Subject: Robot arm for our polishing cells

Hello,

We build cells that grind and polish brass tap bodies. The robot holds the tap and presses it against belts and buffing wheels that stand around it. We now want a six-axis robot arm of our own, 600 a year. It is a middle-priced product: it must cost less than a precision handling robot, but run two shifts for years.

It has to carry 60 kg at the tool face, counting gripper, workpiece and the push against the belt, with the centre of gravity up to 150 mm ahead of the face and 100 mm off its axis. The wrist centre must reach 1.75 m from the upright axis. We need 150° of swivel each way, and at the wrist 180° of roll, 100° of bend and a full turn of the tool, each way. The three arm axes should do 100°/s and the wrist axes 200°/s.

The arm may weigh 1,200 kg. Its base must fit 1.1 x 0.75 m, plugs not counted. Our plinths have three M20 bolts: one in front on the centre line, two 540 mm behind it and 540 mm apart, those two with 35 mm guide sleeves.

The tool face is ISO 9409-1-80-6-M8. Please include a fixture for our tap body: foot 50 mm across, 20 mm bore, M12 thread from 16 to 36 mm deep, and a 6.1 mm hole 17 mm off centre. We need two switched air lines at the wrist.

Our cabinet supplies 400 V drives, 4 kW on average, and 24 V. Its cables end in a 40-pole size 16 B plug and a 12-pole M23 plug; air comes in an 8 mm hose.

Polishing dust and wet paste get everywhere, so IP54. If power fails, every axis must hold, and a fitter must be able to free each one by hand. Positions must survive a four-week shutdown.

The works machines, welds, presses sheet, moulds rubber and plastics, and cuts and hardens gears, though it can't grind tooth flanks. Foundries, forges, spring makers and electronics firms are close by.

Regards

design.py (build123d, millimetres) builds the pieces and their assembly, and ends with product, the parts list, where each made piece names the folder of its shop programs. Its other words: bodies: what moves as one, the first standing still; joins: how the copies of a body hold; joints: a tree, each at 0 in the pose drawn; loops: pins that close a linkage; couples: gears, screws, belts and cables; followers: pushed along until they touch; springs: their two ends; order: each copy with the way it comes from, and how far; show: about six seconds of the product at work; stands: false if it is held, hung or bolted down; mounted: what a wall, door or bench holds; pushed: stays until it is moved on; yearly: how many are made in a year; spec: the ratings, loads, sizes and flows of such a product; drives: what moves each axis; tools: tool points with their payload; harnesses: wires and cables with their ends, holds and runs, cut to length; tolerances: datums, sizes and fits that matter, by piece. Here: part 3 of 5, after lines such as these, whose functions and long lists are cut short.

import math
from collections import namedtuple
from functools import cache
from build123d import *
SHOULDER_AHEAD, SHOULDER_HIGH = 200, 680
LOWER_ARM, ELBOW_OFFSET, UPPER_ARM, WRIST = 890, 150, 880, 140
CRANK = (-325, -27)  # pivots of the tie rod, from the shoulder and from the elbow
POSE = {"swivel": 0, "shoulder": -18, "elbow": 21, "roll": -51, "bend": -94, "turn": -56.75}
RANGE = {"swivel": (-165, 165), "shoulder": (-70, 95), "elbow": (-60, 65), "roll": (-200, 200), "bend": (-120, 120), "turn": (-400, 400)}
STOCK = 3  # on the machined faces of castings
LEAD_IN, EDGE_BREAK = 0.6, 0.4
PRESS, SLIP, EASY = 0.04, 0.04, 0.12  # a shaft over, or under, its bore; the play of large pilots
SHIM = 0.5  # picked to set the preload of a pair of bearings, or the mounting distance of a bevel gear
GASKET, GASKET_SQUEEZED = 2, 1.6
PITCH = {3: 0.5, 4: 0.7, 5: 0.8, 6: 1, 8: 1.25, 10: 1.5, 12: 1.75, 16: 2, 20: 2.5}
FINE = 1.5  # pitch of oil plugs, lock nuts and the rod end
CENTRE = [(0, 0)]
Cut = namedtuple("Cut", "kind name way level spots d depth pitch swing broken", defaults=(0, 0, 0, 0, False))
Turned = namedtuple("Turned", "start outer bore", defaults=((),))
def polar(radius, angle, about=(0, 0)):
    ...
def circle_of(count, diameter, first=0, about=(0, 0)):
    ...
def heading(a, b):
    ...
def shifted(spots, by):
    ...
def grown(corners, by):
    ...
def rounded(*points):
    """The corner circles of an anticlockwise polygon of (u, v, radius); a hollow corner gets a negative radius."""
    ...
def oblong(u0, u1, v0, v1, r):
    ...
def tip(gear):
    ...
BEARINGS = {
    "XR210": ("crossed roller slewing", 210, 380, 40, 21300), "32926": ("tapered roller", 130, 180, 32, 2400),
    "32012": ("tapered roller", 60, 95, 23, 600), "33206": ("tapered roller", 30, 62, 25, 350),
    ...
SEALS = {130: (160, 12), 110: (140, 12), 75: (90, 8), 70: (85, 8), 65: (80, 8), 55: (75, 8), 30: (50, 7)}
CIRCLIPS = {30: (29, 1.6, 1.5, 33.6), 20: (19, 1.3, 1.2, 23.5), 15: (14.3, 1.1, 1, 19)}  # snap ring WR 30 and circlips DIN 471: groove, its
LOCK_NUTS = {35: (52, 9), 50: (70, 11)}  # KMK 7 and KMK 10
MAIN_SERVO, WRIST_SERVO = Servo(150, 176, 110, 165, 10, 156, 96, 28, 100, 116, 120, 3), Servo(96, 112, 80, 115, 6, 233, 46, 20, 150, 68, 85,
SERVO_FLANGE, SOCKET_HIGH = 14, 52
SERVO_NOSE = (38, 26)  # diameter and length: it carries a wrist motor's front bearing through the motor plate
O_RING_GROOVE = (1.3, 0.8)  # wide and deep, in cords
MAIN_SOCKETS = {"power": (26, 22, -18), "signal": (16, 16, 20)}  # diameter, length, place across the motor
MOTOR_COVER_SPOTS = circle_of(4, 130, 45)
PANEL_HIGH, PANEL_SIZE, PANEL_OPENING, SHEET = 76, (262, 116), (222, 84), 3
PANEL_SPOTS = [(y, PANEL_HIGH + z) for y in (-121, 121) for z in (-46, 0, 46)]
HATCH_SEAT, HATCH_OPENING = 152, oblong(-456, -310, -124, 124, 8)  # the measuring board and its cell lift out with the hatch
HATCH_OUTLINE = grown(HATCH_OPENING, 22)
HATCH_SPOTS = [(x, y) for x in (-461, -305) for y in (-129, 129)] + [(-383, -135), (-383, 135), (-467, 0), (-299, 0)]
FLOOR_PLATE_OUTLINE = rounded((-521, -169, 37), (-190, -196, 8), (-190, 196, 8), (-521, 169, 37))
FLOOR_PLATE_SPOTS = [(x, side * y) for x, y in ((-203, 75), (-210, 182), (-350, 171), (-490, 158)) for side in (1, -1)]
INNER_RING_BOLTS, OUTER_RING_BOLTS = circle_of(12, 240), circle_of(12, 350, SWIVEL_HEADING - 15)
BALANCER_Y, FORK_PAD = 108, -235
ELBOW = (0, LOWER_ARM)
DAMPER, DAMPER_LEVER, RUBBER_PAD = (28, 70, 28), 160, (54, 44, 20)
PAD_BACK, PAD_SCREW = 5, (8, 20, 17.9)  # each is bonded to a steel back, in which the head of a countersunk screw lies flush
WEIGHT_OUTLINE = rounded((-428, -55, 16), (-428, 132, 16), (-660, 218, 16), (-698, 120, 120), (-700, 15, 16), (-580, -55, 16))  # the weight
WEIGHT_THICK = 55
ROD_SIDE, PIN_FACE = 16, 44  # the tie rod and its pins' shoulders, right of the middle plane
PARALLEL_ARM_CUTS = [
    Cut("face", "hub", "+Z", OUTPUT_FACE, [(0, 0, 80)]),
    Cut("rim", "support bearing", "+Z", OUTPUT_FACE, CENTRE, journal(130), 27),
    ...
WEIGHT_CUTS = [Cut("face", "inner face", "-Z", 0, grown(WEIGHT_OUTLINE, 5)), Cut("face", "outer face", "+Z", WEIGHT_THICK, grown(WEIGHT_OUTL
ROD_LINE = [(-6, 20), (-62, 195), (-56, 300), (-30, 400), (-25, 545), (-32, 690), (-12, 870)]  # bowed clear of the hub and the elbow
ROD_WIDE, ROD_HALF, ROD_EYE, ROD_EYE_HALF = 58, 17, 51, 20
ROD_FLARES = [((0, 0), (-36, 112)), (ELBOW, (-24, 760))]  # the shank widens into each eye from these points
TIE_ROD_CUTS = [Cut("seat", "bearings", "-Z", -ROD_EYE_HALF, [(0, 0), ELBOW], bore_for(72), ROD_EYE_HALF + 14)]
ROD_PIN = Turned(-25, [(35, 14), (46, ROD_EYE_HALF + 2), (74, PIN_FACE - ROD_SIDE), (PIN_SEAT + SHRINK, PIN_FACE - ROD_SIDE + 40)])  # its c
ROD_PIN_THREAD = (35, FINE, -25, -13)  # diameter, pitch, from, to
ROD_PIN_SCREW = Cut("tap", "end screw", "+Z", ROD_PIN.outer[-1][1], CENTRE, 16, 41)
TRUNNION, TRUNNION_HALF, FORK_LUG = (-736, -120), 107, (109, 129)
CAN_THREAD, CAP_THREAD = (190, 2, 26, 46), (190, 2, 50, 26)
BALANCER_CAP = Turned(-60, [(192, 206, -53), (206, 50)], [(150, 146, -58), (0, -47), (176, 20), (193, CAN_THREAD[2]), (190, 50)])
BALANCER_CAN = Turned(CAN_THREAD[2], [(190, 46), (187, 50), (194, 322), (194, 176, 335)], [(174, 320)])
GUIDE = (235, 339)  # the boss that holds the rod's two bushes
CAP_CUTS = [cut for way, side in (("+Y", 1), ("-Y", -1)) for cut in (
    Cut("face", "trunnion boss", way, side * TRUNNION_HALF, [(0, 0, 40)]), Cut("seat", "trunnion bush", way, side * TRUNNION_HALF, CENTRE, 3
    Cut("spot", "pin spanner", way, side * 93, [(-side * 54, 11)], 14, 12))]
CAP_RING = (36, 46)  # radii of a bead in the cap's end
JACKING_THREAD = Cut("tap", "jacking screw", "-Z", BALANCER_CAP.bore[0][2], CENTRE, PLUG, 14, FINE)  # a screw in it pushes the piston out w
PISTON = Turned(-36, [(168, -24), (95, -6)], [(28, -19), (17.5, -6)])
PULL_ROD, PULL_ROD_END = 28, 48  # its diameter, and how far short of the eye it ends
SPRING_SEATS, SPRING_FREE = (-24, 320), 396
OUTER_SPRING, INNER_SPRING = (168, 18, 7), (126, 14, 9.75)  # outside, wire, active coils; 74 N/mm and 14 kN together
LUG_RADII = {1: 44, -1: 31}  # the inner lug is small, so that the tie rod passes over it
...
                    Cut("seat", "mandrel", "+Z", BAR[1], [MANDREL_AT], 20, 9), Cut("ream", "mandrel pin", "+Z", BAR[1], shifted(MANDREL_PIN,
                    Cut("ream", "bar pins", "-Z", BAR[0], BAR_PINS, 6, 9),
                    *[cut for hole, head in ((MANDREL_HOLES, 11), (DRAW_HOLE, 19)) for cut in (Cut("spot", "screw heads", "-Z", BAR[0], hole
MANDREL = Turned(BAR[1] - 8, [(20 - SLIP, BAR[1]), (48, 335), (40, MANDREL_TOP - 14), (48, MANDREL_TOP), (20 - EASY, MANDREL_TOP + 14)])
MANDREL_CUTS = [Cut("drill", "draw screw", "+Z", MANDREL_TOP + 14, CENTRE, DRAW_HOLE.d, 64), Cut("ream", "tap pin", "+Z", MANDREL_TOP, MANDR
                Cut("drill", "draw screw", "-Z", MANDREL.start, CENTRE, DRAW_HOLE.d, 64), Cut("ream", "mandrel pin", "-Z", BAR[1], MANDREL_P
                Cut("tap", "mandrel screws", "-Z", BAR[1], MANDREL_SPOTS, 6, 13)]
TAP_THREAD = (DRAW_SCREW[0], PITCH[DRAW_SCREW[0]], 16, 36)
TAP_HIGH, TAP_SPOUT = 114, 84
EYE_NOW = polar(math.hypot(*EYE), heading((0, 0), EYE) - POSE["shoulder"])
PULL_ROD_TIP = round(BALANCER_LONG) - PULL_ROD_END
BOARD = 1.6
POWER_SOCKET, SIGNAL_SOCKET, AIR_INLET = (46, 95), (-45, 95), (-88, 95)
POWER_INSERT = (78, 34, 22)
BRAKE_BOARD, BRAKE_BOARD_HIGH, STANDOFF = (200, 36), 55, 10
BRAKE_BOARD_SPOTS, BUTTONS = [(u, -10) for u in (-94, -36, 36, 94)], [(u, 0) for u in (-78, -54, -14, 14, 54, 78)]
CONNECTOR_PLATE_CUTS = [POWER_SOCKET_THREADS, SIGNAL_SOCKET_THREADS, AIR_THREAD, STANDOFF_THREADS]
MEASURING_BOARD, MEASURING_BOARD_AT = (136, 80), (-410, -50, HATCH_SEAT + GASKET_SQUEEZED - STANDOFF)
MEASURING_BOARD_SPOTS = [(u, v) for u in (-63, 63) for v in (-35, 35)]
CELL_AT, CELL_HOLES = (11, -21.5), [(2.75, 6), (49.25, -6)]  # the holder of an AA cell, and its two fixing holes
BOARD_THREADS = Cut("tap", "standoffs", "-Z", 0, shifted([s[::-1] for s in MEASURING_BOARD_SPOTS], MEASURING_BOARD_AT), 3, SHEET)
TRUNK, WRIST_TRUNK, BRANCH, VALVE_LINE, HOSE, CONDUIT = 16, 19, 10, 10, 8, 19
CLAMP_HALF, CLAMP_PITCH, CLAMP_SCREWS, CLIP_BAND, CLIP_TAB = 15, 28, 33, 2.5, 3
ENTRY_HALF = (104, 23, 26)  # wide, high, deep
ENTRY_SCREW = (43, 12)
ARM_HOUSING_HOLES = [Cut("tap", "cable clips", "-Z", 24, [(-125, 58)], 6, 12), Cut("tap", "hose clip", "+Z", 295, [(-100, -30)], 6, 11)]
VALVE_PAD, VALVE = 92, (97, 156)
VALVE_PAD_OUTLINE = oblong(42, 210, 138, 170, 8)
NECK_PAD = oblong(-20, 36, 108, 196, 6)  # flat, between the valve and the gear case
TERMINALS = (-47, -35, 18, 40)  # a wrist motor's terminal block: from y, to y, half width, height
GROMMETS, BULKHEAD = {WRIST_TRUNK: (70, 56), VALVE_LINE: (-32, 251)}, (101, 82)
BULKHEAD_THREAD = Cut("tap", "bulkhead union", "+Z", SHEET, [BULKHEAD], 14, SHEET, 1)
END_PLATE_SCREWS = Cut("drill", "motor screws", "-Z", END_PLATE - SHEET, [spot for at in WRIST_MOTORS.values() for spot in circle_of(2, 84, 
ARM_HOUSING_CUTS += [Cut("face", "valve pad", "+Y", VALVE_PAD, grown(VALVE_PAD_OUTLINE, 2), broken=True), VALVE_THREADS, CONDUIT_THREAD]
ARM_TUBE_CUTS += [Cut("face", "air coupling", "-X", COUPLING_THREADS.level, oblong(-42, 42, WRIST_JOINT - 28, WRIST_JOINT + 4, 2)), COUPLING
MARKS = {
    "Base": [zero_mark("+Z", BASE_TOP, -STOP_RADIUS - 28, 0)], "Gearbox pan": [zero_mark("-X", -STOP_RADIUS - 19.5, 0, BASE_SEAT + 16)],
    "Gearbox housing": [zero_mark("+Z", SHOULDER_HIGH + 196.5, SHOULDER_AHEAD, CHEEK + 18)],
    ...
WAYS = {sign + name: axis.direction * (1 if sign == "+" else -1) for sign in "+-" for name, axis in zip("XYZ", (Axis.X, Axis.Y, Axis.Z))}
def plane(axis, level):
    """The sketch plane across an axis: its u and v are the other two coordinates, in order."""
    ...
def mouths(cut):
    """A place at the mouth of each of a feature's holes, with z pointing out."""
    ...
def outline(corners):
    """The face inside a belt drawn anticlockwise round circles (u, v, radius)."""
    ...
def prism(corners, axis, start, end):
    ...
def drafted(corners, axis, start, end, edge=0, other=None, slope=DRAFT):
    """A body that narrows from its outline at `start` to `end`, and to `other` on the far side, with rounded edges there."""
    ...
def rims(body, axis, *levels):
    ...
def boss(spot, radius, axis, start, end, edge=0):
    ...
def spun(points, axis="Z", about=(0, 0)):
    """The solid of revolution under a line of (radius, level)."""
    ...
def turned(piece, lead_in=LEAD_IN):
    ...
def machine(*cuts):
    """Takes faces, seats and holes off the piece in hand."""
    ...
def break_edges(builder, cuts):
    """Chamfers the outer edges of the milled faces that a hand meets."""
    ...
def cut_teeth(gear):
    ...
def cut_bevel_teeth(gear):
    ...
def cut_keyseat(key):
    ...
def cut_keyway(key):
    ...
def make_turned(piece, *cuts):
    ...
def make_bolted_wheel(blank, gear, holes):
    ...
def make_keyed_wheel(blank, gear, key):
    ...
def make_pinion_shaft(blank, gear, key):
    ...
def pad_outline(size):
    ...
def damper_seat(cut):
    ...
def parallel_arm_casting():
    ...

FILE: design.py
def make_parallel_arm():
    with BuildPart() as arm:
        add(parallel_arm_casting())
        machine(*PARALLEL_ARM_CUTS)
    return arm.part


@cache
def counterweight_casting():
    with BuildPart() as weight:
        add(drafted(WEIGHT_OUTLINE, "Z", -STOCK, WEIGHT_THICK + STOCK))
    return weight.part


def make_counterweight():
    with BuildPart() as weight:
        add(counterweight_casting())
        machine(*WEIGHT_CUTS)
    return weight.part


def along_rod(line, wide, end):
    """The outline of a band along the tie rod's bowed line."""
    radius = lambda k: end if k in (0, len(line) - 1) else 150
    edges = [[(x + side * wide / 2, z, radius(k)) for k, (x, z) in enumerate(line)] for side in (1, -1)]
    return rounded(*edges[0], *edges[1][::-1])


@cache
def tie_rod_casting():
    groove = along_rod([(-34, 100), *ROD_LINE[1:-1], (-17, 822)], 26, 10)
    with BuildPart() as rod:
        add(drafted(along_rod(ROD_LINE, ROD_WIDE, 20), "Z", 0, ROD_HALF, 5, other=-ROD_HALF))
        add([drafted([(*eye, ROD_EYE - 1), (*start, ROD_WIDE / 2 - 4)], "Z", 0, ROD_HALF, 5, other=-ROD_HALF) for eye, start in ROD_FLARES])
        add([drafted([(*spot, ROD_EYE)], "Z", 0, ROD_EYE_HALF, 2, other=-ROD_EYE_HALF) for spot in ((0, 0), ELBOW)])
        add([drafted(groove, "Z", side * (ROD_HALF + 1), side * (ROD_HALF - 6), slope=0.5) for side in (1, -1)], mode=Mode.SUBTRACT)
        add([spun([(33, -25), (32, 0), (33, 25)], about=spot) for spot in ((0, 0), ELBOW)], mode=Mode.SUBTRACT)
    return rod.part


def make_tie_rod():
    with BuildPart() as rod:
        add(tie_rod_casting())
        machine(*TIE_ROD_CUTS)
    return rod.part


def make_rod_pin():
    return make_turned(ROD_PIN, ROD_PIN_SCREW)


# ================================================================ Balancer
@cache
def balancer_fork_casting():
    with BuildPart() as fork:
        for side, r in LUG_RADII.items():
            add(drafted([(*TRUNNION, r + 3), *FORK_LUG_FOOT], "Y", 0, side * (FORK_LUG[1] - 1), 4))
            add(boss(TRUNNION, r - 6, "Y", side * FORK_LUG[0], side * (FORK_LUG[1] + STOCK)))
        add(prism(oblong(-FORK_LUG[0], FORK_LUG[0], -246, 0, 50), "X", -800, -600), mode=Mode.SUBTRACT)
        add(drafted(FORK_BEAM, "Y", 0, 22, 5, other=-22))
        add(drafted(oblong(-FORK_FOOT_HALF, FORK_FOOT_HALF, *FORK_FOOT_ENDS, 14), "X", FORK_FOOT + STOCK, FORK_SEAT + 1, 2, slope=0))
        add([drafted(pad, "X", FORK_SEAT + 1, FORK_SEAT - STOCK, slope=1.5) for pad in FORK_SEAT_PADS])
    return fork.part


def make_balancer_fork():
    with BuildPart() as fork:
        add(balancer_fork_casting())
        machine(*BALANCER_FORK_CUTS, *FORK_SEATS, *PIN_LOCKS, FORK_THREAD)
        break_edges(fork, BALANCER_FORK_CUTS)
    return fork.part


def cap_bosses():
    end = BALANCER_CAP.start
    ring = spun([(CAP_RING[1] - 3, end), (CAP_RING[1], end + 3)]).cut(spun([(CAP_RING[0] + 4, end - 1), (CAP_RING[0] - 1, end + 4)]))
    return [ring, *(boss((0, 0), 30, "Y", side * 97.5, side * (TRUNNION_HALF + STOCK)) for side in (1, -1))]


def make_balancer_cap():
    with BuildPart() as cap:
        revolve(turned(BALANCER_CAP), Axis.Z)
        add(cap_bosses())
        machine(*CAP_CUTS, JACKING_THREAD)
    return cap.part


def guide_boss(bore, stock=0):
    return spun([(26, GUIDE[0]), (32, 319), (32, GUIDE[1] + stock)]).cut(prism([(0, 0, bore / 2)], "Z", 0, 400))


def make_balancer_can():
    with BuildPart() as can:
        revolve(turned(BALANCER_CAN), Axis.Z)
        add(guide_boss(32))
        Cylinder(16, 800, mode=Mode.SUBTRACT)
    return can.part


def make_balancer_piston():
    return make_turned(PISTON)


def pull_rod_cuts():
    return [Cut("tap", "piston screw", "-Z", PISTON.outer[-1][1], CENTRE, 16, 36), Cut("tap", "rod end", "+Z", PULL_ROD_TIP, CENTRE, 20, 34, FINE)]


def make_pull_rod():
    with BuildPart() as rod:
        add(prism([(0, 0, PULL_ROD / 2)], "Z", PISTON.outer[-1][1], PULL_ROD_TIP))
        machine(*pull_rod_cuts())
    return rod.part


def make_sleeve(bore, outside, length):
    with BuildPart() as sleeve:
        with BuildSketch():
            Circle(outside / 2)
            Circle(bore / 2, mode=Mode.SUBTRACT)
        extrude(amount=length)
    return sleeve.part


def make_outer_spring():
    return make_sleeve(OUTER_SPRING[0] - 2 * OUTER_SPRING[1], OUTER_SPRING[0], SPRING_SEATS[1] - SPRING_SEATS[0])


def make_inner_spring():
    return make_sleeve(INNER_SPRING[0] - 2 * INNER_SPRING[1], INNER_SPRING[0], SPRING_SEATS[1] - SPRING_SEATS[0])


def make_trunnion_pin():
    return make_turned(TRUNNION_PINS[1])


def make_inner_trunnion_pin():
    return make_turned(TRUNNION_PINS[-1])


# ================================================================ Upper arm
def stop_line(angle):
    """Start, middle and end of an arc on the roll stop's track, about +y."""
    return [polar(STOP_TRACK, 90 + k * angle / 2) for k in (-1, 0, 1)]


def stop_arc(angle, wide=STOP_WIDE):
    """A round-ended band along that arc."""
    start, _, end = stop_line(angle)
    outer, inner = ([polar(STOP_TRACK + side * wide / 2, 90 + side * k * angle / 2) for k in (-1, 0, 1)] for side in (1, -1))
    arcs = [outer, (outer[2], polar(wide / 2, 180 + angle / 2, end), inner[0]), inner, (inner[2], polar(wide / 2, -angle / 2, start), outer[0])]
    return Face(Wire([Edge.make_three_point_arc(*arc) for arc in arcs]))


@cache
def arm_housing_casting():
    rear = PLATE_FACE - STOCK
    with BuildPart() as housing:
        add(drafted(GEAR_CASE, "X", rear, -40, 45))
        add(spun([(NECK + 14, -50), (NECK + 3, -24), (NECK, -18), (NECK, NOSE - 8), (NECK - 3, NOSE + STOCK)], "X", ARM_AXIS))
        add([drafted(LUG_OUTLINE, "Y", side * LUG[0], side * LUG[1], 6) for side in (1, -1)])
        add([boss((0, 0), 52, "Y", side * (LUG[1] - 2), side * LUG_CAP, 2) for side in (1, -1)])
        add(prism(rounded((-96, 60, 6), (96, 60, 6), (96, 92, 6), (80, 135, 6), (-80, 135, 6), (-96, 92, 6)), "X", -66, 104))  # saddle
        add(drafted(LEVER_OUTLINE, "Y", *LEVER_FACES, 5).cut(prism(LEVER_SLANT, "Z", -120, 60)))
        add(drafted(LEVER_RIB, "Y", LEVER_FACES[0], RIB_FOOT[2][0] - 2).cut(prism(RIB_FOOT, "X", -400, 0)))
        add([prism(pad_outline(DAMPER), "Z", -8, 0).moved(damper_seat(ELBOW_DAMPER)), drafted(SYNC_TAB, "Y", LUG[0] + 1, LUG[1] - 8, 2)])
        add([drafted(VALVE_PAD_OUTLINE, "Y", NECK - 8, VALVE_PAD + STOCK), drafted(NECK_PAD, "Y", NECK - 18, NECK + 3, 2)])
        add([boss(cut.spots[0], 10, "Z", cut.level - 26 * WAYS[cut.way].Z, cut.level) for cut in ARM_HOUSING_HOLES])
        room = drafted([(*GEAR_CASE[0][:2], 116)], "X", rear - 1, GEAR_FLOOR - 2, GEAR_ROOM_COVE, slope=GEAR_WALL_TAPER)
        add(room.cut(*(boss(spot, 12, "X", GEAR_FLOOR, rear - 2) for spot in PLATE_SPOTS + PLATE_DOWELS)), mode=Mode.SUBTRACT)
        add([drafted(GEAR_ROOM, "X", rear - 1, GEAR_FLOOR, GEAR_ROOM_COVE), boss(ARM_AXIS, ROLL_WHEEL_ROOM, "X", rear - 1, GEAR_FLOOR, 3)], mode=Mode.SUBTRACT)
        add([drafted([(side * 67, 91, 16), (side * 30, 112, 30)], "X", 40, -12, 8, other=90) for side in (1, -1)], mode=Mode.SUBTRACT)  # cored out of the saddle
        add(spun([(66, -70), (66, -40), (64, -40), (64, -26), (74, -10), (74, 140), (66, 158), (66, NOSE - 9), (79, NOSE - 9), (79.5, 230)], "X", ARM_AXIS), mode=Mode.SUBTRACT)
        add([spun([(22, side * 70), (23, side * (ELBOW_SEAT + STOCK)), (41, side * (ELBOW_SEAT + STOCK)), (42, side * 150)], "Y") for side in (1, -1)], mode=Mode.SUBTRACT)
    return housing.part

def make_arm_housing():
    with BuildPart() as housing:
        add(arm_housing_casting())
        machine(*ARM_HOUSING_CUTS, *ARM_HOUSING_HOLES, ELBOW_DAMPER, *MARKS["Arm housing"])
        break_edges(housing, ARM_HOUSING_CUTS)
        extrude(plane("X", STOP_LEVEL) * Pos(ARM_AXIS) * stop_arc(SLOT_ARC), STOP_THICK + STOP_PLAY, dir=(1, 0, 0), mode=Mode.SUBTRACT)
    return housing.part


def make_elbow_shaft():
    return make_turned(ELBOW_SHAFT, *ELBOW_SHAFT_CUTS)


@cache
def motor_plate_casting():
    with BuildPart() as plate:
        add(drafted(GEAR_CASE, "Z", PLATE_FACE + STOCK, WRIST_MOTOR_PAD - STOCK))
        add(boss(polar(WRIST_SERVO.circle / 2, -45, WRIST_MOTORS["turn"]), 9, "Z", PLATE_FACE + STOCK, WRIST_MOTOR_PAD - STOCK))
        add([boss(spot, 21, "Z", WRIST_MOTOR_PAD - 5, PLATE_FACE + 5) for spot in WRIST_MOTORS.values()], mode=Mode.SUBTRACT)
    return plate.part


def make_motor_plate():
    with BuildPart() as plate:
        add(motor_plate_casting())
        machine(*MOTOR_PLATE_CUTS)
        break_edges(plate, MOTOR_PLATE_CUTS)
    return plate.part


@cache
def end_cover_casting():
    rim = END_RIM + STOCK
    with BuildPart() as cover:
        add(drafted(END_OUTLINE, "Z", rim, END_COVER_BACK, 5))
        add(drafted([(6, 160, 12)], "Z", END_COVER_BACK + 1, END_COVER_BACK - 3, slope=0.8))
        room = drafted(grown(END_OUTLINE, -END_COVER_WALL), "Z", rim + 1, END_COVER_BACK + END_COVER_WALL, 3)
        add(room.cut(*(boss(spot, 11, "Z", END_COVER_BACK, rim + 2) for spot in END_SPOTS)), mode=Mode.SUBTRACT)
    return cover.part


def make_end_cover():
    with BuildPart() as cover:
        add(end_cover_casting())
        machine(*END_COVER_CUTS)
    return cover.part


def make_arm_spindle():
    return make_turned(ARM_SPINDLE, *ARM_SPINDLE_CUTS)  # the arm tube's journal is a piece of its own


@cache
def arm_tube_casting():
    with BuildPart() as tube:
        add(spun(TUBE_OUTER))
        fillet(rims(tube.part, "Z", *(z for _, z in TUBE_OUTER[1:-1])), 10)
        add(drafted(WRIST_FLANGE, "Z", WRIST_JOINT + STOCK, WRIST_JOINT - 26, 8))
        add([drafted([(*spot, 16), (0.6 * spot[0], 0.6 * spot[1], 26)], "Z", WRIST_JOINT + STOCK, WRIST_JOINT - 36, 4) for spot in WRIST_LUGS])
        add(spun(TUBE_INNER), mode=Mode.SUBTRACT)
    return tube.part


def make_arm_tube():
    with BuildPart() as tube:
        add(arm_tube_casting())
        machine(*(cut for cut in ARM_TUBE_CUTS if cut.way != "-X"))
        break_edges(tube, ARM_TUBE_CUTS)
        machine(*(cut for cut in ARM_TUBE_CUTS if cut.way == "-X"), *MARKS["Arm tube"])
    return tube.part


def make_roll_wheel():
    with BuildPart() as wheel:
        add(make_bolted_wheel(ROLL_WHEEL, ROLL_GEAR, ROLL_WHEEL_HOLES))
        extrude(plane("Z", STOP_LEVEL - STOP_PLAY) * stop_arc(GROOVE_ARC), STOP_THICK, dir=(0, 0, 1), clean=False, mode=Mode.SUBTRACT)
    return wheel.part


def make_roll_stop():
    with BuildPart() as slider:
        extrude(stop_arc(SLIDER_ARC, STOP_WIDE - 2 * STOP_PLAY), STOP_THICK, dir=(0, 0, 1))
    return slider.part


def make_roll_pinion_shaft():
    return make_pinion_shaft(ROLL_SHAFT, ROLL_PINION, ROLL_KEY)


def make_roll_first_wheel():
    return make_keyed_wheel(ROLL_FIRST_WHEEL, ROLL_FIRST_GEAR, ROLL_KEY)


def make_bend_wheel():
    return make_keyed_wheel(BEND_WHEEL, BEND_GEAR, BEND_KEY)


def make_turn_wheel():
    return make_keyed_wheel(TURN_WHEEL, TURN_GEAR, TURN_KEY)


def led_in(shaft):
    """A line of (radius, z) that cuts a cone on each end of a plain shaft."""
    (d, end), (deep, long) = shaft.outer[-1], SHAFT_LEAD_IN
    return [(d / 2 - deep, shaft.start), (d / 2 + deep, shaft.start + 2 * long), (d / 2 + deep, end - 2 * long), (d / 2 - deep, end)]


def make_bend_drive_shaft():
    with BuildPart() as shaft:
        revolve(turned(BEND_SHAFT, 0), Axis.Z)
        add(spun(led_in(BEND_SHAFT)), mode=Mode.INTERSECT)
        cut_keyseat(BEND_KEY)
        machine(PINION_SOCKET)
    return shaft.part


def make_bend_pinion():
    with BuildPart() as pinion:
        revolve(turned(BEND_PINION), Axis.Z)
        cut_teeth(SHAFT_PINION)
    return pinion.part


def make_turn_drive_shaft():
    with BuildPart() as shaft:
        revolve(turned(TURN_SHAFT, 0), Axis.Z)
        add(spun(led_in(TURN_SHAFT)), mode=Mode.INTERSECT)
        cut_keyseat(TURN_KEY)
        machine(CROSS_PIN)
    return shaft.part


def make_turn_pinion():
    with BuildPart() as pinion:
        revolve(turned(TURN_PINION), Axis.Z)
        machine(CROSS_PIN)
        cut_teeth(FRONT_PINION)
    return pinion.part


# ================================================================ Wrist
def tilt_sweep():
    """The room that the tilt housing needs over its whole range."""
    swing = RANGE["bend"][1] + 2
    edge = [(FORK_INNER, 0), (FORK_INNER, 88), (TILT_HEAD + 3, 97), (TILT_HEAD + 3, 190)]
    section = Face(Wire.make_polygon([(x, y, 0) for y, x in edge] + [(x, -y, 0) for y, x in edge[::-1]]))
    head = spun([(r - 0.5, x + 0.3) for r, x in edge], "X")
    return [Solid.revolve(section.rotate(Axis.Y, -swing), 2 * swing, Axis.Y), prism([(0, 0, DRUM + 2)], "Y", -FORK_INNER, FORK_INNER),
            head.rotate(Axis.Y, swing), head.rotate(Axis.Y, -swing)]


@cache
def wrist_fork_casting():
    back = WRIST_BACK - STOCK
    with BuildPart() as fork:
        loft([plane("X", x) * outline(oblong(-wide, wide, -high, high, r)) for x, wide, high, r in WRIST_BODY])
        add(prism([(0, 0, FORK_RADIUS)], "Y", -FORK_OUTER - STOCK, FORK_OUTER + STOCK))
        add(drafted(WRIST_FLANGE, "X", back, WRIST_BACK + 22, 2))
        add([drafted([(*spot, 16), (0.6 * spot[0], 0.6 * spot[1], 26)], "X", back, WRIST_BACK + 34, 6) for spot in WRIST_LUGS])
        add(drafted([(x, -y, r) for x, y, r in WRIST_RIB] + WRIST_RIB[::-1], "Z", 0, 6, other=-6, slope=0.3))
        for room in tilt_sweep():
            add(room, mode=Mode.SUBTRACT)
        add(drafted([(SIDE_SHAFT, 0, 41.5), (0, 12, 44), (-SIDE_SHAFT, 0, 41.5), (0, -12, 44)], "X", back - 1, SPUR_FLOOR + 1, 2), mode=Mode.SUBTRACT)
        add(drafted(RETAINER_OUTLINE, "X", SPUR_FLOOR + 2, SPUR_FLOOR - STOCK))
        add([drafted(oblong(-13, 13, z, z + 26, 10), "X", SPUR_FLOOR - STOCK - 1, -120, 4) for z in (22, -48)], mode=Mode.SUBTRACT)  # oil room
        add(prism(oblong(-172, -84, -26, 26, 12), "Y", -14, 14), mode=Mode.SUBTRACT)
        for side in (1, -1):
            room = [(42, 40), (42, 65), (52, 65), (53, 56), (75.5, 56), (75.5, 78), (73, 80), (73, 90)]
            add(spun([(r, side * y) for r, y in room], "Y"), mode=Mode.SUBTRACT)
            add(prism([(side * SIDE_SHAFT, 0, 18)], "X", SPUR_FLOOR - STOCK - 1, -58), mode=Mode.SUBTRACT)
    return fork.part


def make_wrist_fork():
    with BuildPart() as fork:
        add(wrist_fork_casting())
        machine(*WRIST_FORK_CUTS, *MARKS["Wrist fork"])
        break_edges(fork, WRIST_FORK_CUTS)
    return fork.part


def make_bearing_retainer():
    with BuildPart() as retainer:
        with BuildSketch():
            add(outline(RETAINER_OUTLINE))
            Circle(tip(FRONT_PINION) / 2 + 2, mode=Mode.SUBTRACT)
            with GridLocations(0, 68, 1, 2):
                Circle(6, mode=Mode.SUBTRACT)  # oil ways
            with Locations(*SIDE_SHAFTS):
                Circle(20, mode=Mode.SUBTRACT)
            with Locations(*RETAINER_SPOTS):
                Circle(3.3, mode=Mode.SUBTRACT)
        extrude(amount=RETAINER)
    return retainer.part


def make_bevel_shaft(blank, gear, key, thread):
    with BuildPart() as shaft:
        revolve(turned(blank), Axis.Z)
        machine(thread)
        cut_keyseat(key)
        cut_bevel_teeth(gear)
    return shaft.part


def make_bevel_pinion():
    return make_bevel_shaft(PINION_SHAFT, BEVEL_PINION, PINION_KEY, PINION_THREAD)


def make_mitre_gear():
    return make_bevel_shaft(MITRE_SHAFT, MITRE, MITRE_KEY, MITRE_THREAD)


def make_pinion_spacer():
    return make_turned(PINION_SPACER)


def make_wrist_wheel():
    return make_keyed_wheel(WRIST_WHEEL, WRIST_GEAR, PINION_KEY)


def make_crown_wheel():
    with BuildPart() as wheel:
        revolve(turned(CROWN_WHEEL), Axis.Z)
        machine(CROWN_HOLES, CROWN_PIN_HOLES)
        cut_keyway(MITRE_KEY)
        cut_bevel_teeth(CROWN)
    return wheel.part


@cache
def tilt_housing_casting():
    with BuildPart() as housing:
        add(drafted([(0, 0, DRUM)], "Y", 0, DRUM_HALF + STOCK, other=-DRUM_HALF - STOCK))
        add(spun(TILT_OUTER, "X"))
        add(spun([(26, 12), (35.5, 20), (35.5, 42), (34.5, 51), (30, 55), (30, 125)], "X"), mode=Mode.SUBTRACT)
        add(spun([(20, -26), (22, 8), (35.2, 18), (35.2, 30), (34, 32), (34, 50)], "Y"), mode=Mode.SUBTRACT)
    return housing.part


def make_tilt_housing():
    with BuildPart() as housing:
        add(tilt_housing_casting())
        machine(*TILT_HOUSING_CUTS, *SLEEVE_SCREWS, *MARKS["Tilt housing"])
        break_edges(housing, TILT_HOUSING_CUTS)
    return housing.part


def make_tilt_hub():
    return make_turned(TILT_HUB, *TILT_HUB_CUTS)


def make_tilt_sleeve():
    return make_turned(TILT_SLEEVE, PULLER_THREADS)


def make_bearing_ring():
    return make_turned(BEARING_RING, *BEARING_RING_CUTS, *MARKS["Bearing ring"])


def make_tool_flange():
    with BuildPart() as flange:
        revolve(turned(TOOL_FLANGE), Axis.Z)
        machine(*TOOL_FLANGE_CUTS, *MARKS["Tool flange"])
        cut_keyway(MITRE_KEY)
    return flange.part


def make_domed_wrist_cover():
    return make_turned(DOMED_COVER, *SIDE_COVER_CUTS)


def make_flat_wrist_cover():
    return make_turned(FLAT_COVER, *SIDE_COVER_CUTS)


# ================================================================ Fixture
def make_fixture_drum():
    return make_turned(FIXTURE_DRUM, *FIXTURE_DRUM_CUTS)


def bar_slot():
    return [(y, sum(BAR) / 2, BAR_SLOT[1] / 2) for y in (34, BAR_SLOT[0] - 4)]


def make_fixture_bar():
    with BuildPart() as bar:
        with Locations((0, BAR_ENDS[0], BAR[0])):
            Box(BAR_WIDE, BAR_ENDS[1] - BAR_ENDS[0], BAR[1] - BAR[0], align=(Align.CENTER, Align.MIN, Align.MIN))
        add(prism(bar_slot(), "X", -BAR_WIDE, BAR_WIDE), mode=Mode.SUBTRACT)
        add([prism(BAR_FLUTE, "X", side * (BAR_WIDE / 2 - FLUTE_DEEP), side * BAR_WIDE) for side in (1, -1)], mode=Mode.SUBTRACT)
        machine(*FIXTURE_BAR_CUTS)
    return bar.part


def make_mandrel():
    return make_turned(MANDREL, *MANDREL_CUTS)


def make_tap():
    """The brass tap that is being polished."""
    with BuildPart() as tap:
        add(spun([(25, 0), (25, 10), (18, 18), (17, TAP_HIGH - 6), (13, TAP_HIGH)]))
        with BuildLine():
            spout = FilletPolyline((0, 0, TAP_HIGH - 20), (0, TAP_SPOUT - 10, TAP_HIGH + 6), (0, TAP_SPOUT + 4, TAP_HIGH - 20), radius=18)
        with BuildSketch(Plane(spout @ 0, z_dir=spout % 0)):
            Circle(11)
        sweep()
        d, _, start, end = TAP_THREAD
        add([spun([(10, 0), (10, start), (d / 2, start), (d / 2, end), (10, end), (10, 80)]), prism([(*MANDREL_PIN[0], 3.05)], "Z", 0, 8)], mode=Mode.SUBTRACT)
    return tap.part


# ================================================================ Bought parts
SCREW_HEADS = {3: (5.5, 2.5), 4: (7, 3), 5: (8.5, 4), 6: (10, 5), 8: (13, 6), 10: (16, 8), 12: (18, 10), 16: (24, 14)}  # ISO 4762: head, key
ON_BASE = (Align.CENTER, Align.CENTER, Align.MIN)


def make_socket_head(d, length, head, high, key):
    with BuildPart() as screw:
        add(spun([(0.45 * d, -length), (d / 2, 0.05 * d - length), (d / 2, 0), (head / 2, 0), (head / 2, 0.9 * high), (0.44 * head, high)]))
        with BuildSketch(Plane.XY.offset(high)):
            RegularPolygon(key / 2, 6, major_radius=False)
        extrude(amount=-0.55 * high, mode=Mode.SUBTRACT)
    return screw.part


def make_screw(d, length):
    return make_socket_head(d, length, SCREW_HEADS[d][0], d, SCREW_HEADS[d][1])


def race(name):
    """The line between a bearing's rings, as (radius, z): the rollers go with the inner ring."""
    _, bore, outside, wide, _ = BEARINGS[name]
    low, high = (bore / 2 + share * (outside - bore) / 2 for share in ((0.44, 0.56) if name == "XR210" else (0.32, 0.66)))
    return [(low, 0), (low, 0.2 * wide), (high, 0.35 * wide), (high, 0.65 * wide), (low, 0.8 * wide), (low, wide)]


RING_THREADS = Cut("tap", "base screws", "-Z", 0, INNER_RING_BOLTS, 12, 28)
RING_BOLT_HOLES = Cut("drill", "pan screws", "-Z", 13, OUTER_RING_BOLTS, 13.5, 28)


def make_inner_ring(name):
    _, bore, _, wide, _ = BEARINGS[name]
    with BuildPart() as ring:
        add(spun(race(name)))
        add(spun([(bore / 2 + 0.5, 0), (bore / 2, 0.5), (bore / 2, wide - 0.5), (bore / 2 + 0.5, wide)]), mode=Mode.SUBTRACT)
        if name == "XR210":
            machine(RING_THREADS)
    return ring.part


def make_outer_ring(name):
    _, bore, outside, wide, _ = BEARINGS[name]
    land = outside / 2 - (0.24 if name == "XR210" else 0.12) * (outside - bore)
    with BuildPart() as ring:
        Cylinder(outside / 2, wide, align=ON_BASE)
        chamfer(ring.edges().filter_by(GeomType.CIRCLE), 0.5)
        track = [(r + 0.05, min(max(z, 0.4), wide - 0.4)) for r, z in race(name)]
        add(spun([(land, 0), (land, 0.4), *track, (land, wide - 0.4), (land, wide)]), mode=Mode.SUBTRACT)
        if name == "XR210":
            machine(Cut("spot", "screw heads", "-Z", 0, OUTER_RING_BOLTS, 20, RING_BOLT_HOLES.level), RING_BOLT_HOLES)
    return ring.part


def make_seal(bore):
    r, (outside, wide) = bore / 2, SEALS[bore]
    with BuildPart() as seal:
        with BuildSketch(Plane.XZ):
            Polygon((r + 1, 0), (outside / 2, 0), (outside / 2, wide), (outside / 2 - 2, wide), (outside / 2 - 2, 2), (r + 3, 2), (r + 2.5, wide - 1),
                    (r, wide - 1), (r, wide - 3), align=None)
        revolve(axis=Axis.Z)
    return seal.part


def make_lock_nut(bore):
    outside, wide = LOCK_NUTS[bore]
    with BuildPart() as nut:
        revolve(turned(Turned(0, [(outside - 8, 2), (outside, wide)], [(bore, wide)])), Axis.Z)
        with PolarLocations(outside / 2, 4):
            Box(4, 5, 3 * wide, mode=Mode.SUBTRACT)
    return nut.part


def make_key(width, height, length):
    with BuildPart() as key:
        with BuildSketch(Plane.YZ):
            SlotOverall(length, width, rotation=90)
        extrude(amount=height)
    return key.part


def make_pin(d, length):
    """A dowel: m6."""
    return make_turned(Turned(0, [(d + 0.01, length)]))


def make_diamond_pin():
    """Its head bears only across the line to the round dowel, along y."""
    with BuildPart() as pin:
        add(make_turned(Turned(0, [(10 + PRESS, 15), (10 - SLIP, 24)])))
        with BuildSketch(Plane.XY.offset(15)):
            Circle(6)
            Polygon((3.5, 0), (0, 6), (-3.5, 0), (0, -6), mode=Mode.SUBTRACT)
        extrude(amount=9, mode=Mode.SUBTRACT)
    return pin.part


def make_sealing_cap(d, wide):
    return make_turned(Turned(0, [(d, wide)], [(d - 4, wide - 2)]))


def make_o_ring(servo):
    with BuildPart() as ring:
        Torus((servo.o_ring + servo.cord) / 2, servo.cord / 2)
    return ring.part


def make_shim(bore, outside):
    return make_sleeve(bore + 0.2, outside - 0.2, SHIM)


def make_circlip(shaft):
    groove, _, thick, outside = CIRCLIPS[shaft]
    with BuildPart() as clip:
        with BuildSketch():
            Circle(outside / 2)
            Circle(groove / 2, mode=Mode.SUBTRACT)
            Rectangle(outside, 3, align=(Align.MIN, Align.CENTER), mode=Mode.SUBTRACT)
        extrude(amount=thick)
    return clip.part


def make_jam_nut():
    with BuildPart() as nut:
        with BuildSketch():
            RegularPolygon(13.5, 6, major_radius=False)
            Circle(15, mode=Mode.INTERSECT)
            Circle(10, mode=Mode.SUBTRACT)
        extrude(amount=6)
    return nut.part


def make_set_screw(d, length, flat=None):
    cone = (d - flat) / 2 if flat else LEAD_IN
    with BuildPart() as screw:
        add(spun([(d / 2 - cone, -length), (d / 2, cone - length), (d / 2, 0)]))
        with BuildSketch():
            RegularPolygon(d / 4, 6, major_radius=False)
        extrude(amount=-4, mode=Mode.SUBTRACT)
    return screw.part


def servo_rear_threads(servo):
    spots = MOTOR_COVER_SPOTS if servo is MAIN_SERVO else circle_of(2, 84, 25)
    return Cut("tap", "cover", "+Z", servo.length, spots, 6, 13)


def make_servo_stator(servo):
    """A servo motor's case with its stator, and the room behind it for brake and resolver."""
    with BuildPart() as motor:
        with BuildSketch():
            Rectangle(servo.square, servo.square)
            Rectangle(servo.corners, servo.corners, rotation=45, mode=Mode.INTERSECT)
            with PolarLocations(servo.circle / 2, 4, 45):
                Circle(servo.screw + 1, mode=Mode.SUBTRACT)
        extrude(amount=servo.length)
        with BuildSketch():
            RectangleRounded(servo.square, servo.square, 0.18 * servo.square if servo is MAIN_SERVO else 8)
            with PolarLocations(servo.circle / 2, 4, 45):
                Circle(0.55 * servo.screw, mode=Mode.SUBTRACT)
        extrude(amount=SERVO_FLANGE)
        add(spun([(servo.pilot / 2 - LEAD_IN, -4), ((servo.pilot - SLIP) / 2, LEAD_IN - 4), ((servo.pilot - SLIP) / 2, 0)]))
        if servo is WRIST_SERVO:
            add(prism([(0, 0, SERVO_NOSE[0] / 2)], "Z", -SERVO_NOSE[1], 0))
        shaft, gap, brake = servo.shaft / 2 + 0.05, servo.rotor / 2 + 0.5, servo.brake / 2
        add(spun([(shaft, -SERVO_NOSE[1]), (shaft, 15), (gap, 15), (gap, servo.stack + 1), (shaft, servo.stack + 1), (shaft, servo.stack + 10),
                  (brake, servo.stack + 10), (brake, servo.length + 1)]), mode=Mode.SUBTRACT)
        middle, (wide, deep) = servo.o_ring + servo.cord, (servo.cord * share for share in O_RING_GROOVE)
        with BuildSketch():
            Circle((middle + wide) / 2)
            Circle((middle - wide) / 2, mode=Mode.SUBTRACT)
        extrude(amount=deep, mode=Mode.SUBTRACT)
        machine(servo_rear_threads(servo))
        if servo is MAIN_SERVO:
            add([prism([(y, SOCKET_HIGH, d / 2)], "X", servo.square / 2, servo.square / 2 + length) for d, length, y in MAIN_SOCKETS.values()])
        else:
            near, far, wide, high = TERMINALS
            add(prism(oblong(-wide, wide, near, far, 2), "Z", servo.length, servo.length + high))
    return motor.part


def make_servo_rotor(servo, pinion):
    with BuildPart() as rotor:
        revolve(turned(Turned(pinion.start, [(tip(pinion), pinion.end), (servo.shaft, 16), (servo.rotor, servo.stack), (servo.shaft, servo.stack + 54)])), Axis.Z)
        cut_teeth(pinion)
    return rotor.part


def make_brake_magnet(servo):
    return make_turned(Turned(10, [(servo.brake, 38)], [(servo.shaft + 14, 14), (servo.brake - 12, 20.3), (servo.shaft + 14, 38)]))


def make_brake_disc(servo):
    return make_turned(Turned(14.15, [(servo.brake - 16, 20.15), (servo.shaft + 10, 30)], [(servo.shaft, 30)]))


def make_resolver_stator(servo):
    return make_turned(Turned(38, [(servo.brake, 44), (servo.shaft + 38, 54)], [(servo.shaft + 16.6, 54)]))


def make_resolver_rotor(servo):
    return make_turned(Turned(39, [(servo.shaft + 16, 53)], [(servo.shaft, 53)]))


def make_rod_end():
    """Rod end SA 20 with an M20 x 1.5 shank, along -z."""
    with BuildPart() as end:
        Cylinder(26.5, 13, rotation=(90, 0, 0))
        add(spun([(10, -78), (10, -34), (6, -24)]))
        Sphere(14.55, mode=Mode.SUBTRACT)
    return end.part


def make_rod_end_ball():
    with BuildPart() as ball:
        Sphere(14.5, rotation=(90, 0, 0))
        Box(40, 16, 40, mode=Mode.INTERSECT)
        Cylinder(10, 20, rotation=(90, 0, 0), mode=Mode.SUBTRACT)
    return ball.part


def make_pad_screw():
    d, length, head = PAD_SCREW
    with BuildPart() as screw:
        add(spun([(0.4 * d, -length), (d / 2, 0.1 * d - length), (d / 2, (d - head) / 2), (head / 2, 0)]))
        with BuildSketch():
            RegularPolygon(2.5, 6, major_radius=False)
        extrude(amount=-3.5, mode=Mode.SUBTRACT)
    return screw.part


def make_rubber_pad(size):
    d, _, head = PAD_SCREW
    with BuildPart() as pad:
        add(drafted(pad_outline(size), "Z", 0, size[2], 3))
        add(spun([(d / 2 + 0.5, 0), (d / 2 + 0.5, PAD_BACK + 0.5 + (d - head) / 2), (head / 2 + 0.3, PAD_BACK + 0.3), (head / 2 + 0.3, size[2])]), mode=Mode.SUBTRACT)
    return pad.part


# ================================================================ Plates, boards and what holds the cables
def make_end_cover_plate():
    near, far, wide, _ = TERMINALS
    with BuildPart() as plate:
        with BuildSketch():
            add(outline(END_OUTLINE))
            with Locations(*WRIST_MOTORS.values()):
                Circle(WRIST_SERVO.brake / 2, mode=Mode.SUBTRACT)
                add(outline(oblong(-wide - 1, wide + 1, 0, 1 - near, 2)), mode=Mode.SUBTRACT)
            for bore, at in GROMMETS.items():
                with Locations(at):
                    Circle(bore / 2 + 3, mode=Mode.SUBTRACT)
            with Locations(*END_SPOTS, *END_PLATE_SCREWS.spots):
                Circle(3.3, mode=Mode.SUBTRACT)
        extrude(amount=SHEET)
        machine(BULKHEAD_THREAD)
    return plate.part


def make_connector_plate():
    with BuildPart() as plate:
        with BuildSketch():
            with Locations((0, PANEL_HIGH)):
                RectangleRounded(*PANEL_SIZE, 8)
            with Locations(POWER_SOCKET):
                RectangleRounded(POWER_INSERT[0] + 4, POWER_INSERT[1] + 2, 2, mode=Mode.SUBTRACT)
            for spots, d in ((PANEL_SPOTS, 6.6), ([SIGNAL_SOCKET], 21), (shifted(BUTTONS, (0, BRAKE_BOARD_HIGH)), 10.5)):
                with Locations(*spots):
                    Circle(d / 2, mode=Mode.SUBTRACT)
        extrude(amount=SHEET)
        machine(*CONNECTOR_PLATE_CUTS)
    return plate.part


def make_connector_gasket():
    with BuildPart() as gasket:
        with BuildSketch():
            with Locations((0, PANEL_HIGH)):
                RectangleRounded(*PANEL_SIZE, 8)
                RectangleRounded(*PANEL_OPENING, 8, mode=Mode.SUBTRACT)
            with Locations(*PANEL_SPOTS):
                Circle(3.3, mode=Mode.SUBTRACT)
        extrude(amount=GASKET)
    return gasket.part


def make_hatch():
    with BuildPart() as hatch:
        with BuildSketch():
            add(outline(HATCH_OUTLINE))
            with Locations(*HATCH_SPOTS):
                Circle(3.3, mode=Mode.SUBTRACT)
        extrude(amount=SHEET)
        machine(BOARD_THREADS)
    return hatch.part


def make_hatch_gasket():
    with BuildPart() as gasket:
        with BuildSketch():
            add(outline(HATCH_OUTLINE))
            add(outline(HATCH_OPENING), mode=Mode.SUBTRACT)
            with Locations(*HATCH_SPOTS):
                Circle(3.3, mode=Mode.SUBTRACT)
        extrude(amount=GASKET)
    return gasket.part


def make_end_cover_gasket():
    with BuildPart() as gasket:
        with BuildSketch():
            add(outline(END_OUTLINE))
            add(outline(grown(END_OUTLINE, -END_COVER_WALL - 1)), mode=Mode.SUBTRACT)
            with Locations(*END_SPOTS):
                Circle(13)
                Circle(3.3, mode=Mode.SUBTRACT)
            add(outline(END_OUTLINE), mode=Mode.INTERSECT)
        extrude(amount=GASKET)
    return gasket.part

def make_floor_plate():
    with BuildPart() as plate:
        with BuildSketch():
            add(outline(FLOOR_PLATE_OUTLINE))
            with Locations(*FLOOR_PLATE_SPOTS):
                Circle(3.3, mode=Mode.SUBTRACT)
        extrude(amount=SHEET)
    return plate.part


def make_board(size, spots, small=()):
    with BuildPart() as board:
        with BuildSketch():
            Rectangle(*size)
            for spot in (*spots, *small):
                with Locations(spot):
                    Circle(1.3 if spot in small else 1.6, mode=Mode.SUBTRACT)
        extrude(amount=BOARD)
    return board.part


def make_measuring_board():
    return make_board(MEASURING_BOARD, MEASURING_BOARD_SPOTS, shifted(CELL_HOLES, CELL_AT))


def make_brake_release_board():
    return make_board(BRAKE_BOARD, BRAKE_BOARD_SPOTS)


def make_power_socket():
    """Heavy-duty bulkhead housing, size 16 B, with its insert."""
    with BuildPart() as socket:
        add([prism(oblong(-56.5, 56.5, -21.5, 21.5, 4), "Z", 0, 4), prism(oblong(-46, 46, -21, 21, 5), "Z", 4, 29)])
        add(prism(oblong(-40, 40, -17, 17, 3), "Z", 14, 29), mode=Mode.SUBTRACT)
        Box(*POWER_INSERT, align=(Align.CENTER, Align.CENTER, Align.MAX))
        with GridLocations(103, 32, 2, 2):
            Hole(2.25)
    return socket.part


def make_signal_socket():
    with BuildPart() as socket:
        revolve(turned(Turned(-16, [(20, 0), (23, 20)])), Axis.Z)
        add(prism(oblong(-17, 17, -17, 17, 4), "Z", 0, 3))
        add(prism([(0, 0, 9)], "Z", 8, 20), mode=Mode.SUBTRACT)
        with PolarLocations(18, 4, 45):
            Hole(1.7)
    return socket.part


def make_bulkhead_union():
    with BuildPart() as union:
        revolve(turned(Turned(-9, [(14, 5), (13, 16)])), Axis.Z)
        with BuildSketch():
            RegularPolygon(8.5, 6, major_radius=False)
        extrude(amount=5)
        Hole(3)
    return union.part


def make_brake_button():
    with BuildPart() as button:
        Box(14, 14, 8, align=ON_BASE)
        add(boss((0, 0), 4.8, "Z", 8, STANDOFF + SHEET, 1))  # flush with the plate, so that no boot opens a brake
    return button.part


def make_standoff():
    with BuildPart() as standoff:
        with BuildSketch():
            RegularPolygon(2.75, 6, major_radius=False)
        extrude(amount=STANDOFF)
        add(prism([(0, 0, 1.5)], "Z", -SHEET, 0))
        add(prism([(0, 0, 1.5)], "Z", STANDOFF - 7.5, STANDOFF), mode=Mode.SUBTRACT)
    return standoff.part


def make_clamp_half():
    with BuildPart() as half:
        add(prism(oblong(-13, 13, -CLAMP_SCREWS - 8, CLAMP_SCREWS + 8, 5), "Z", 0, CLAMP_HALF))
        add([prism([(side * CLAMP_PITCH / 2, CLAMP_HALF, TRUNK / 2)], "X", -20, 20) for side in (1, -1)], mode=Mode.SUBTRACT)
        with GridLocations(0, 2 * CLAMP_SCREWS, 1, 2):
            Hole(3.3)
    return half.part


def make_entry_half():
    wide, high, deep = ENTRY_HALF
    with BuildPart() as half:
        with BuildSketch():
            Rectangle(wide, high, align=(Align.CENTER, Align.MIN))
            with GridLocations(CLAMP_PITCH, 0, 2, 1):
                Circle(TRUNK / 2, mode=Mode.SUBTRACT)
            with Locations((-ENTRY_SCREW[0], ENTRY_SCREW[1]), ENTRY_SCREW):
                Circle(3.3, mode=Mode.SUBTRACT)
        extrude(amount=deep)
    return half.part


def clip_eye(bore):
    return bore / 2 + 10, 0, bore / 2 + CLIP_BAND


def make_cable_clip(bore):
    """A rubber-lined P-clip about its screw; those inside the lower arm have a clinch nut."""
    x, _, z = clip_eye(bore)
    with BuildPart() as clip:
        add([prism([(x, z, z)], "Y", -8, 8), prism(oblong(-7, x - 3, -7, 7, 3), "Z", 0, CLIP_TAB)])
        if bore == TRUNK:
            Cylinder(5, 2 * CLIP_TAB, align=ON_BASE)
        add(prism([(x, z, bore / 2)], "Y", -9, 9), mode=Mode.SUBTRACT)
        Hole(3 if bore == TRUNK else 3.3)
    return clip.part


def make_grommet(bore):
    return make_turned(Turned(-2, [(bore + 9, 0), (bore + 6, SHEET), (bore + 11, SHEET + 8)], [(bore, SHEET + 8)]))


def make_valve():
    """Two solenoid valves on a manifold; -x is toward the wrist."""
    with BuildPart() as valve:
        add(prism(oblong(-52, 52, -42, 42, 3), "Z", 0, 22))
        add([drafted(oblong(x, x + 30, -38, 22, 2), "Z", 22, 42, 1) for x in (-33, 3)])
        add([drafted(oblong(x, x + 24, 18, 54, 3), "Z", 20, 40, 2) for x in (-30, 6)])
        add([prism([(y, 11, 5)], "X", start, start + 8) for y, start in ((9, -60), (21, -60), (30, 52))])
        with PolarLocations(44, 2):
            Hole(3.3)
    return valve.part


def make_air_coupling():
    with BuildPart() as block:
        add(prism(oblong(-9, 9, -23, 23, 3), "Z", 0, 17))
        add([prism([(y, 11, 5)], "X", -19, 19) for y in (-6, 6)])
        with GridLocations(0, 34, 1, 2):
            Hole(2.75)
    return block.part


# ================================================================ The list of pieces
ORANGE, IRON, GEAR_STEEL, SHAFT_STEEL, STEEL = "#ff7d1e paint", "ductile iron", "case-hardening steel 16MnCr5", "alloy steel 42CrMo4", "steel C45"
MADE = [
    (IRON, ORANGE, ["Base", "Gearbox pan", "Gearbox housing", "Right shoulder cover", "Left shoulder cover", "Lower arm", "Parallel arm", "Tie rod",
                    "Balancer fork", "Balancer cap", "Balancer can", "Arm housing", "Arm spindle", "Arm tube", "Wrist fork", "Tilt housing"]),
    ("cast iron", ORANGE, ["Counterweight", "Motor plate"]),
    ("aluminium A356", ORANGE, ["Motor cover", "End cover"]),
    ("aluminium 6061-T6", ORANGE, ["Domed wrist cover", "Flat wrist cover"]),
    ("aluminium 6061-T6", "aluminium", ["Fixture drum", "Fixture bar"]),
    (GEAR_STEEL, "steel", ["Output wheel", "Second pinion shaft", "Second wheel", "First pinion shaft", "First wheel", "Roll wheel", "Roll pinion shaft",
                           "Roll first wheel", "Bend wheel", "Turn wheel", "Bend pinion", "Turn pinion", "Wrist wheel", "Bevel pinion", "Crown wheel", "Mitre gear"]),
    (SHAFT_STEEL, "steel", ["Output shaft", "Centre tube", "Rod pin", "Balancer pin", "Pull rod", "Elbow shaft", "Bend drive shaft", "Turn drive shaft",
                            "Tilt hub", "Tilt sleeve", "Tool flange"]),
    (SHAFT_STEEL, "blackened steel", ["Stop pin"]),
    (STEEL, "blackened steel", ["Hub washer"]),
    (STEEL, "steel", ["Balancer piston", "Pinion spacer", "Bearing retainer", "Roll stop"]),
    (STEEL, ORANGE, ["Trunnion pin", "Inner trunnion pin", "Bearing ring"]),
    ("stainless steel 303", "stainless steel", ["Mandrel"]),
    ("spring steel", "blackened steel", ["Outer spring", "Inner spring"]),
    ("steel DC01", ORANGE, ["End cover plate", "Connector plate", "Floor plate", "Hatch"]),
    ("rubber NBR", "black rubber", ["Connector gasket", "Hatch gasket", "End cover gasket", "Motor gasket"]),
    ("FR4", "green plastic", ["Measuring board", "Brake release board"]),
    ("rubber NBR", "#f6dfc4 rubber", ["Arm buffer"])]
OIL_PLUGS = {"Oil plug": ("magnetic screw plug DIN 908", ORANGE), "Filler plug": ("screw plug DIN 908", "zinc steel"), "Breather plug": ("breather valve plug", "zinc steel")}
PAINTED_SCREWS = [(5, 14), (6, 20), (6, 25), (6, 35), (8, 35), (10, 30), (10, 35), (12, 55)]  # their heads get the robot's top coat
# The output joints of axes 1 to 4 grip by friction. Their faces are bare and degreased, and a bead of sealant round each keeps the oil out.
# Their screws are unplated class 12.9, tightened to these N m: 120 kN on an M16 and 29 kN on an M8 hold 9,000 and 1,350 N m dry, and 6,000 and 900 oily.
TIGHTENED = {(16, 45): 300, (16, 55): 300, (16, 70): 300, (8, 35): 38}
PIECES = {name: {"folder": name.lower().replace(" ", "_"), "material": material, "finish": finish} for material, finish, names in MADE for name in names}
PLACES, BODIES, JOINS, JOINTS, LOOPS, COUPLES = {}, {"base": []}, [], [], [], []


def point(place, *at):
    return list((place * Pos(*at)).position)


def direction(place, *way):
    return list(Vector(point(place, *way)) - place.position)


def thread(male, d, pitch, start, end):
    return {"male": male, "d": d, "pitch": pitch, "from": [0, 0, start], "to": [0, 0, end]}


def tapped(*cuts):
    return [{"male": False, "d": cut.d, "pitch": cut.pitch or PITCH[cut.d], "from": point(mouth, 0, 0, 0), "to": point(mouth, 0, 0, -cut.depth)}
            for cut in cuts for mouth in mouths(cut)]


def bought(name, sold_as, **facts):
    PIECES.setdefault(name, {"bought": sold_as, **facts})
    return name


for piece, threads in {"Rod pin": [thread(True, *ROD_PIN_THREAD), *tapped(ROD_PIN_SCREW)], "Tool flange": [thread(True, *FLANGE_THREAD), *tapped(TOOL_FLANGE_CUTS[0])],
                       "Balancer can": [thread(True, *CAN_THREAD)], "Balancer cap": [thread(False, *CAP_THREAD), *tapped(JACKING_THREAD)]}.items():
    PIECES[piece]["threads"] = threads

# ================================================================ Where the links stand
RIGHT, LEFT, AHEAD = Plane.XZ.location, Plane((0, 0, 0), (-1, 0, 0), (0, 1, 0)).location, Plane.YZ.location
SIDES, OVER = {1: LEFT, -1: RIGHT}, Rot(180, 0, 0)
UP, DOWN = (0, 0, 1), (0, 0, -1)
AT_BASE = Rot(0, 0, 180)
AT_FRAME = AT_BASE * Rot(0, 0, POSE["swivel"])
AT_SHOULDER = AT_FRAME * Pos(SHOULDER_AHEAD, 0, SHOULDER_HIGH)
AT_LOWER = AT_SHOULDER * Rot(0, POSE["shoulder"], 0)
AT_PARALLEL = AT_LOWER * Rot(0, POSE["elbow"], 0)
AT_UPPER = AT_LOWER * Pos(0, 0, LOWER_ARM) * Rot(0, POSE["elbow"], 0)
AT_PIVOTS = [link * Pos(CRANK[0], -ROD_SIDE, CRANK[1]) * Rot(0, -POSE["elbow"], 0) * RIGHT for link in (AT_PARALLEL, AT_UPPER)]
AT_TUBE = AT_UPPER * Pos(0, 0, ELBOW_OFFSET) * Rot(POSE["roll"], 0, 0)
AT_WRIST = AT_TUBE * Pos(UPPER_ARM, 0, 0)
AT_TILT = AT_WRIST * Rot(0, POSE["bend"], 0)
AT_TOOL = AT_TILT * AHEAD * Rot(0, 0, POSE["turn"] - 90)
AT_FORK = AT_SHOULDER * Pos(0, BALANCER_Y, 0)
AT_CAN = AT_FORK * Pos(TRUNNION[0], 0, TRUNNION[1]) * Rot(0, 90 - heading(TRUNNION, EYE_NOW), 0)


def up(z):
    return Pos(0, 0, z)


def hinge(name, on, moves, place, **facts):
    """A hinge about a place's z; a main axis has its range counted from the pose as drawn, and runs with the others held."""
    if name in RANGE:
        facts |= {"range": [end - POSE[name] for end in RANGE[name]], "after": {axis: 0 for axis in POSE if axis != name} | facts.get("after", {})}
    JOINTS.append({"name": name, "type": "hinge", "on": on, "moves": moves, "at": point(place, 0, 0, 0), "axis": direction(place, *UP), **facts})


def meshed(place, gear, other_place, other):
    """`other_place`, turned until its teeth lie in the gaps of the gear at `place`."""
    toward = lambda a, b: heading((0, 0), point(a.inverse() * b, 0, 0, 10))
    sense = -1 if Vector(direction(place, *UP)).dot(Vector(direction(other_place, *UP))) < -0.5 else 1
    return other_place * Rot(0, 0, toward(other_place, place) + (180 + sense * toward(place, other_place) * gear.teeth) / other.teeth)


def couple(follows, drive, ratio, follower, driver):
    COUPLES.append({"follows": follows, "drive": drive, "ratio": ratio, "between": [follower, driver]})
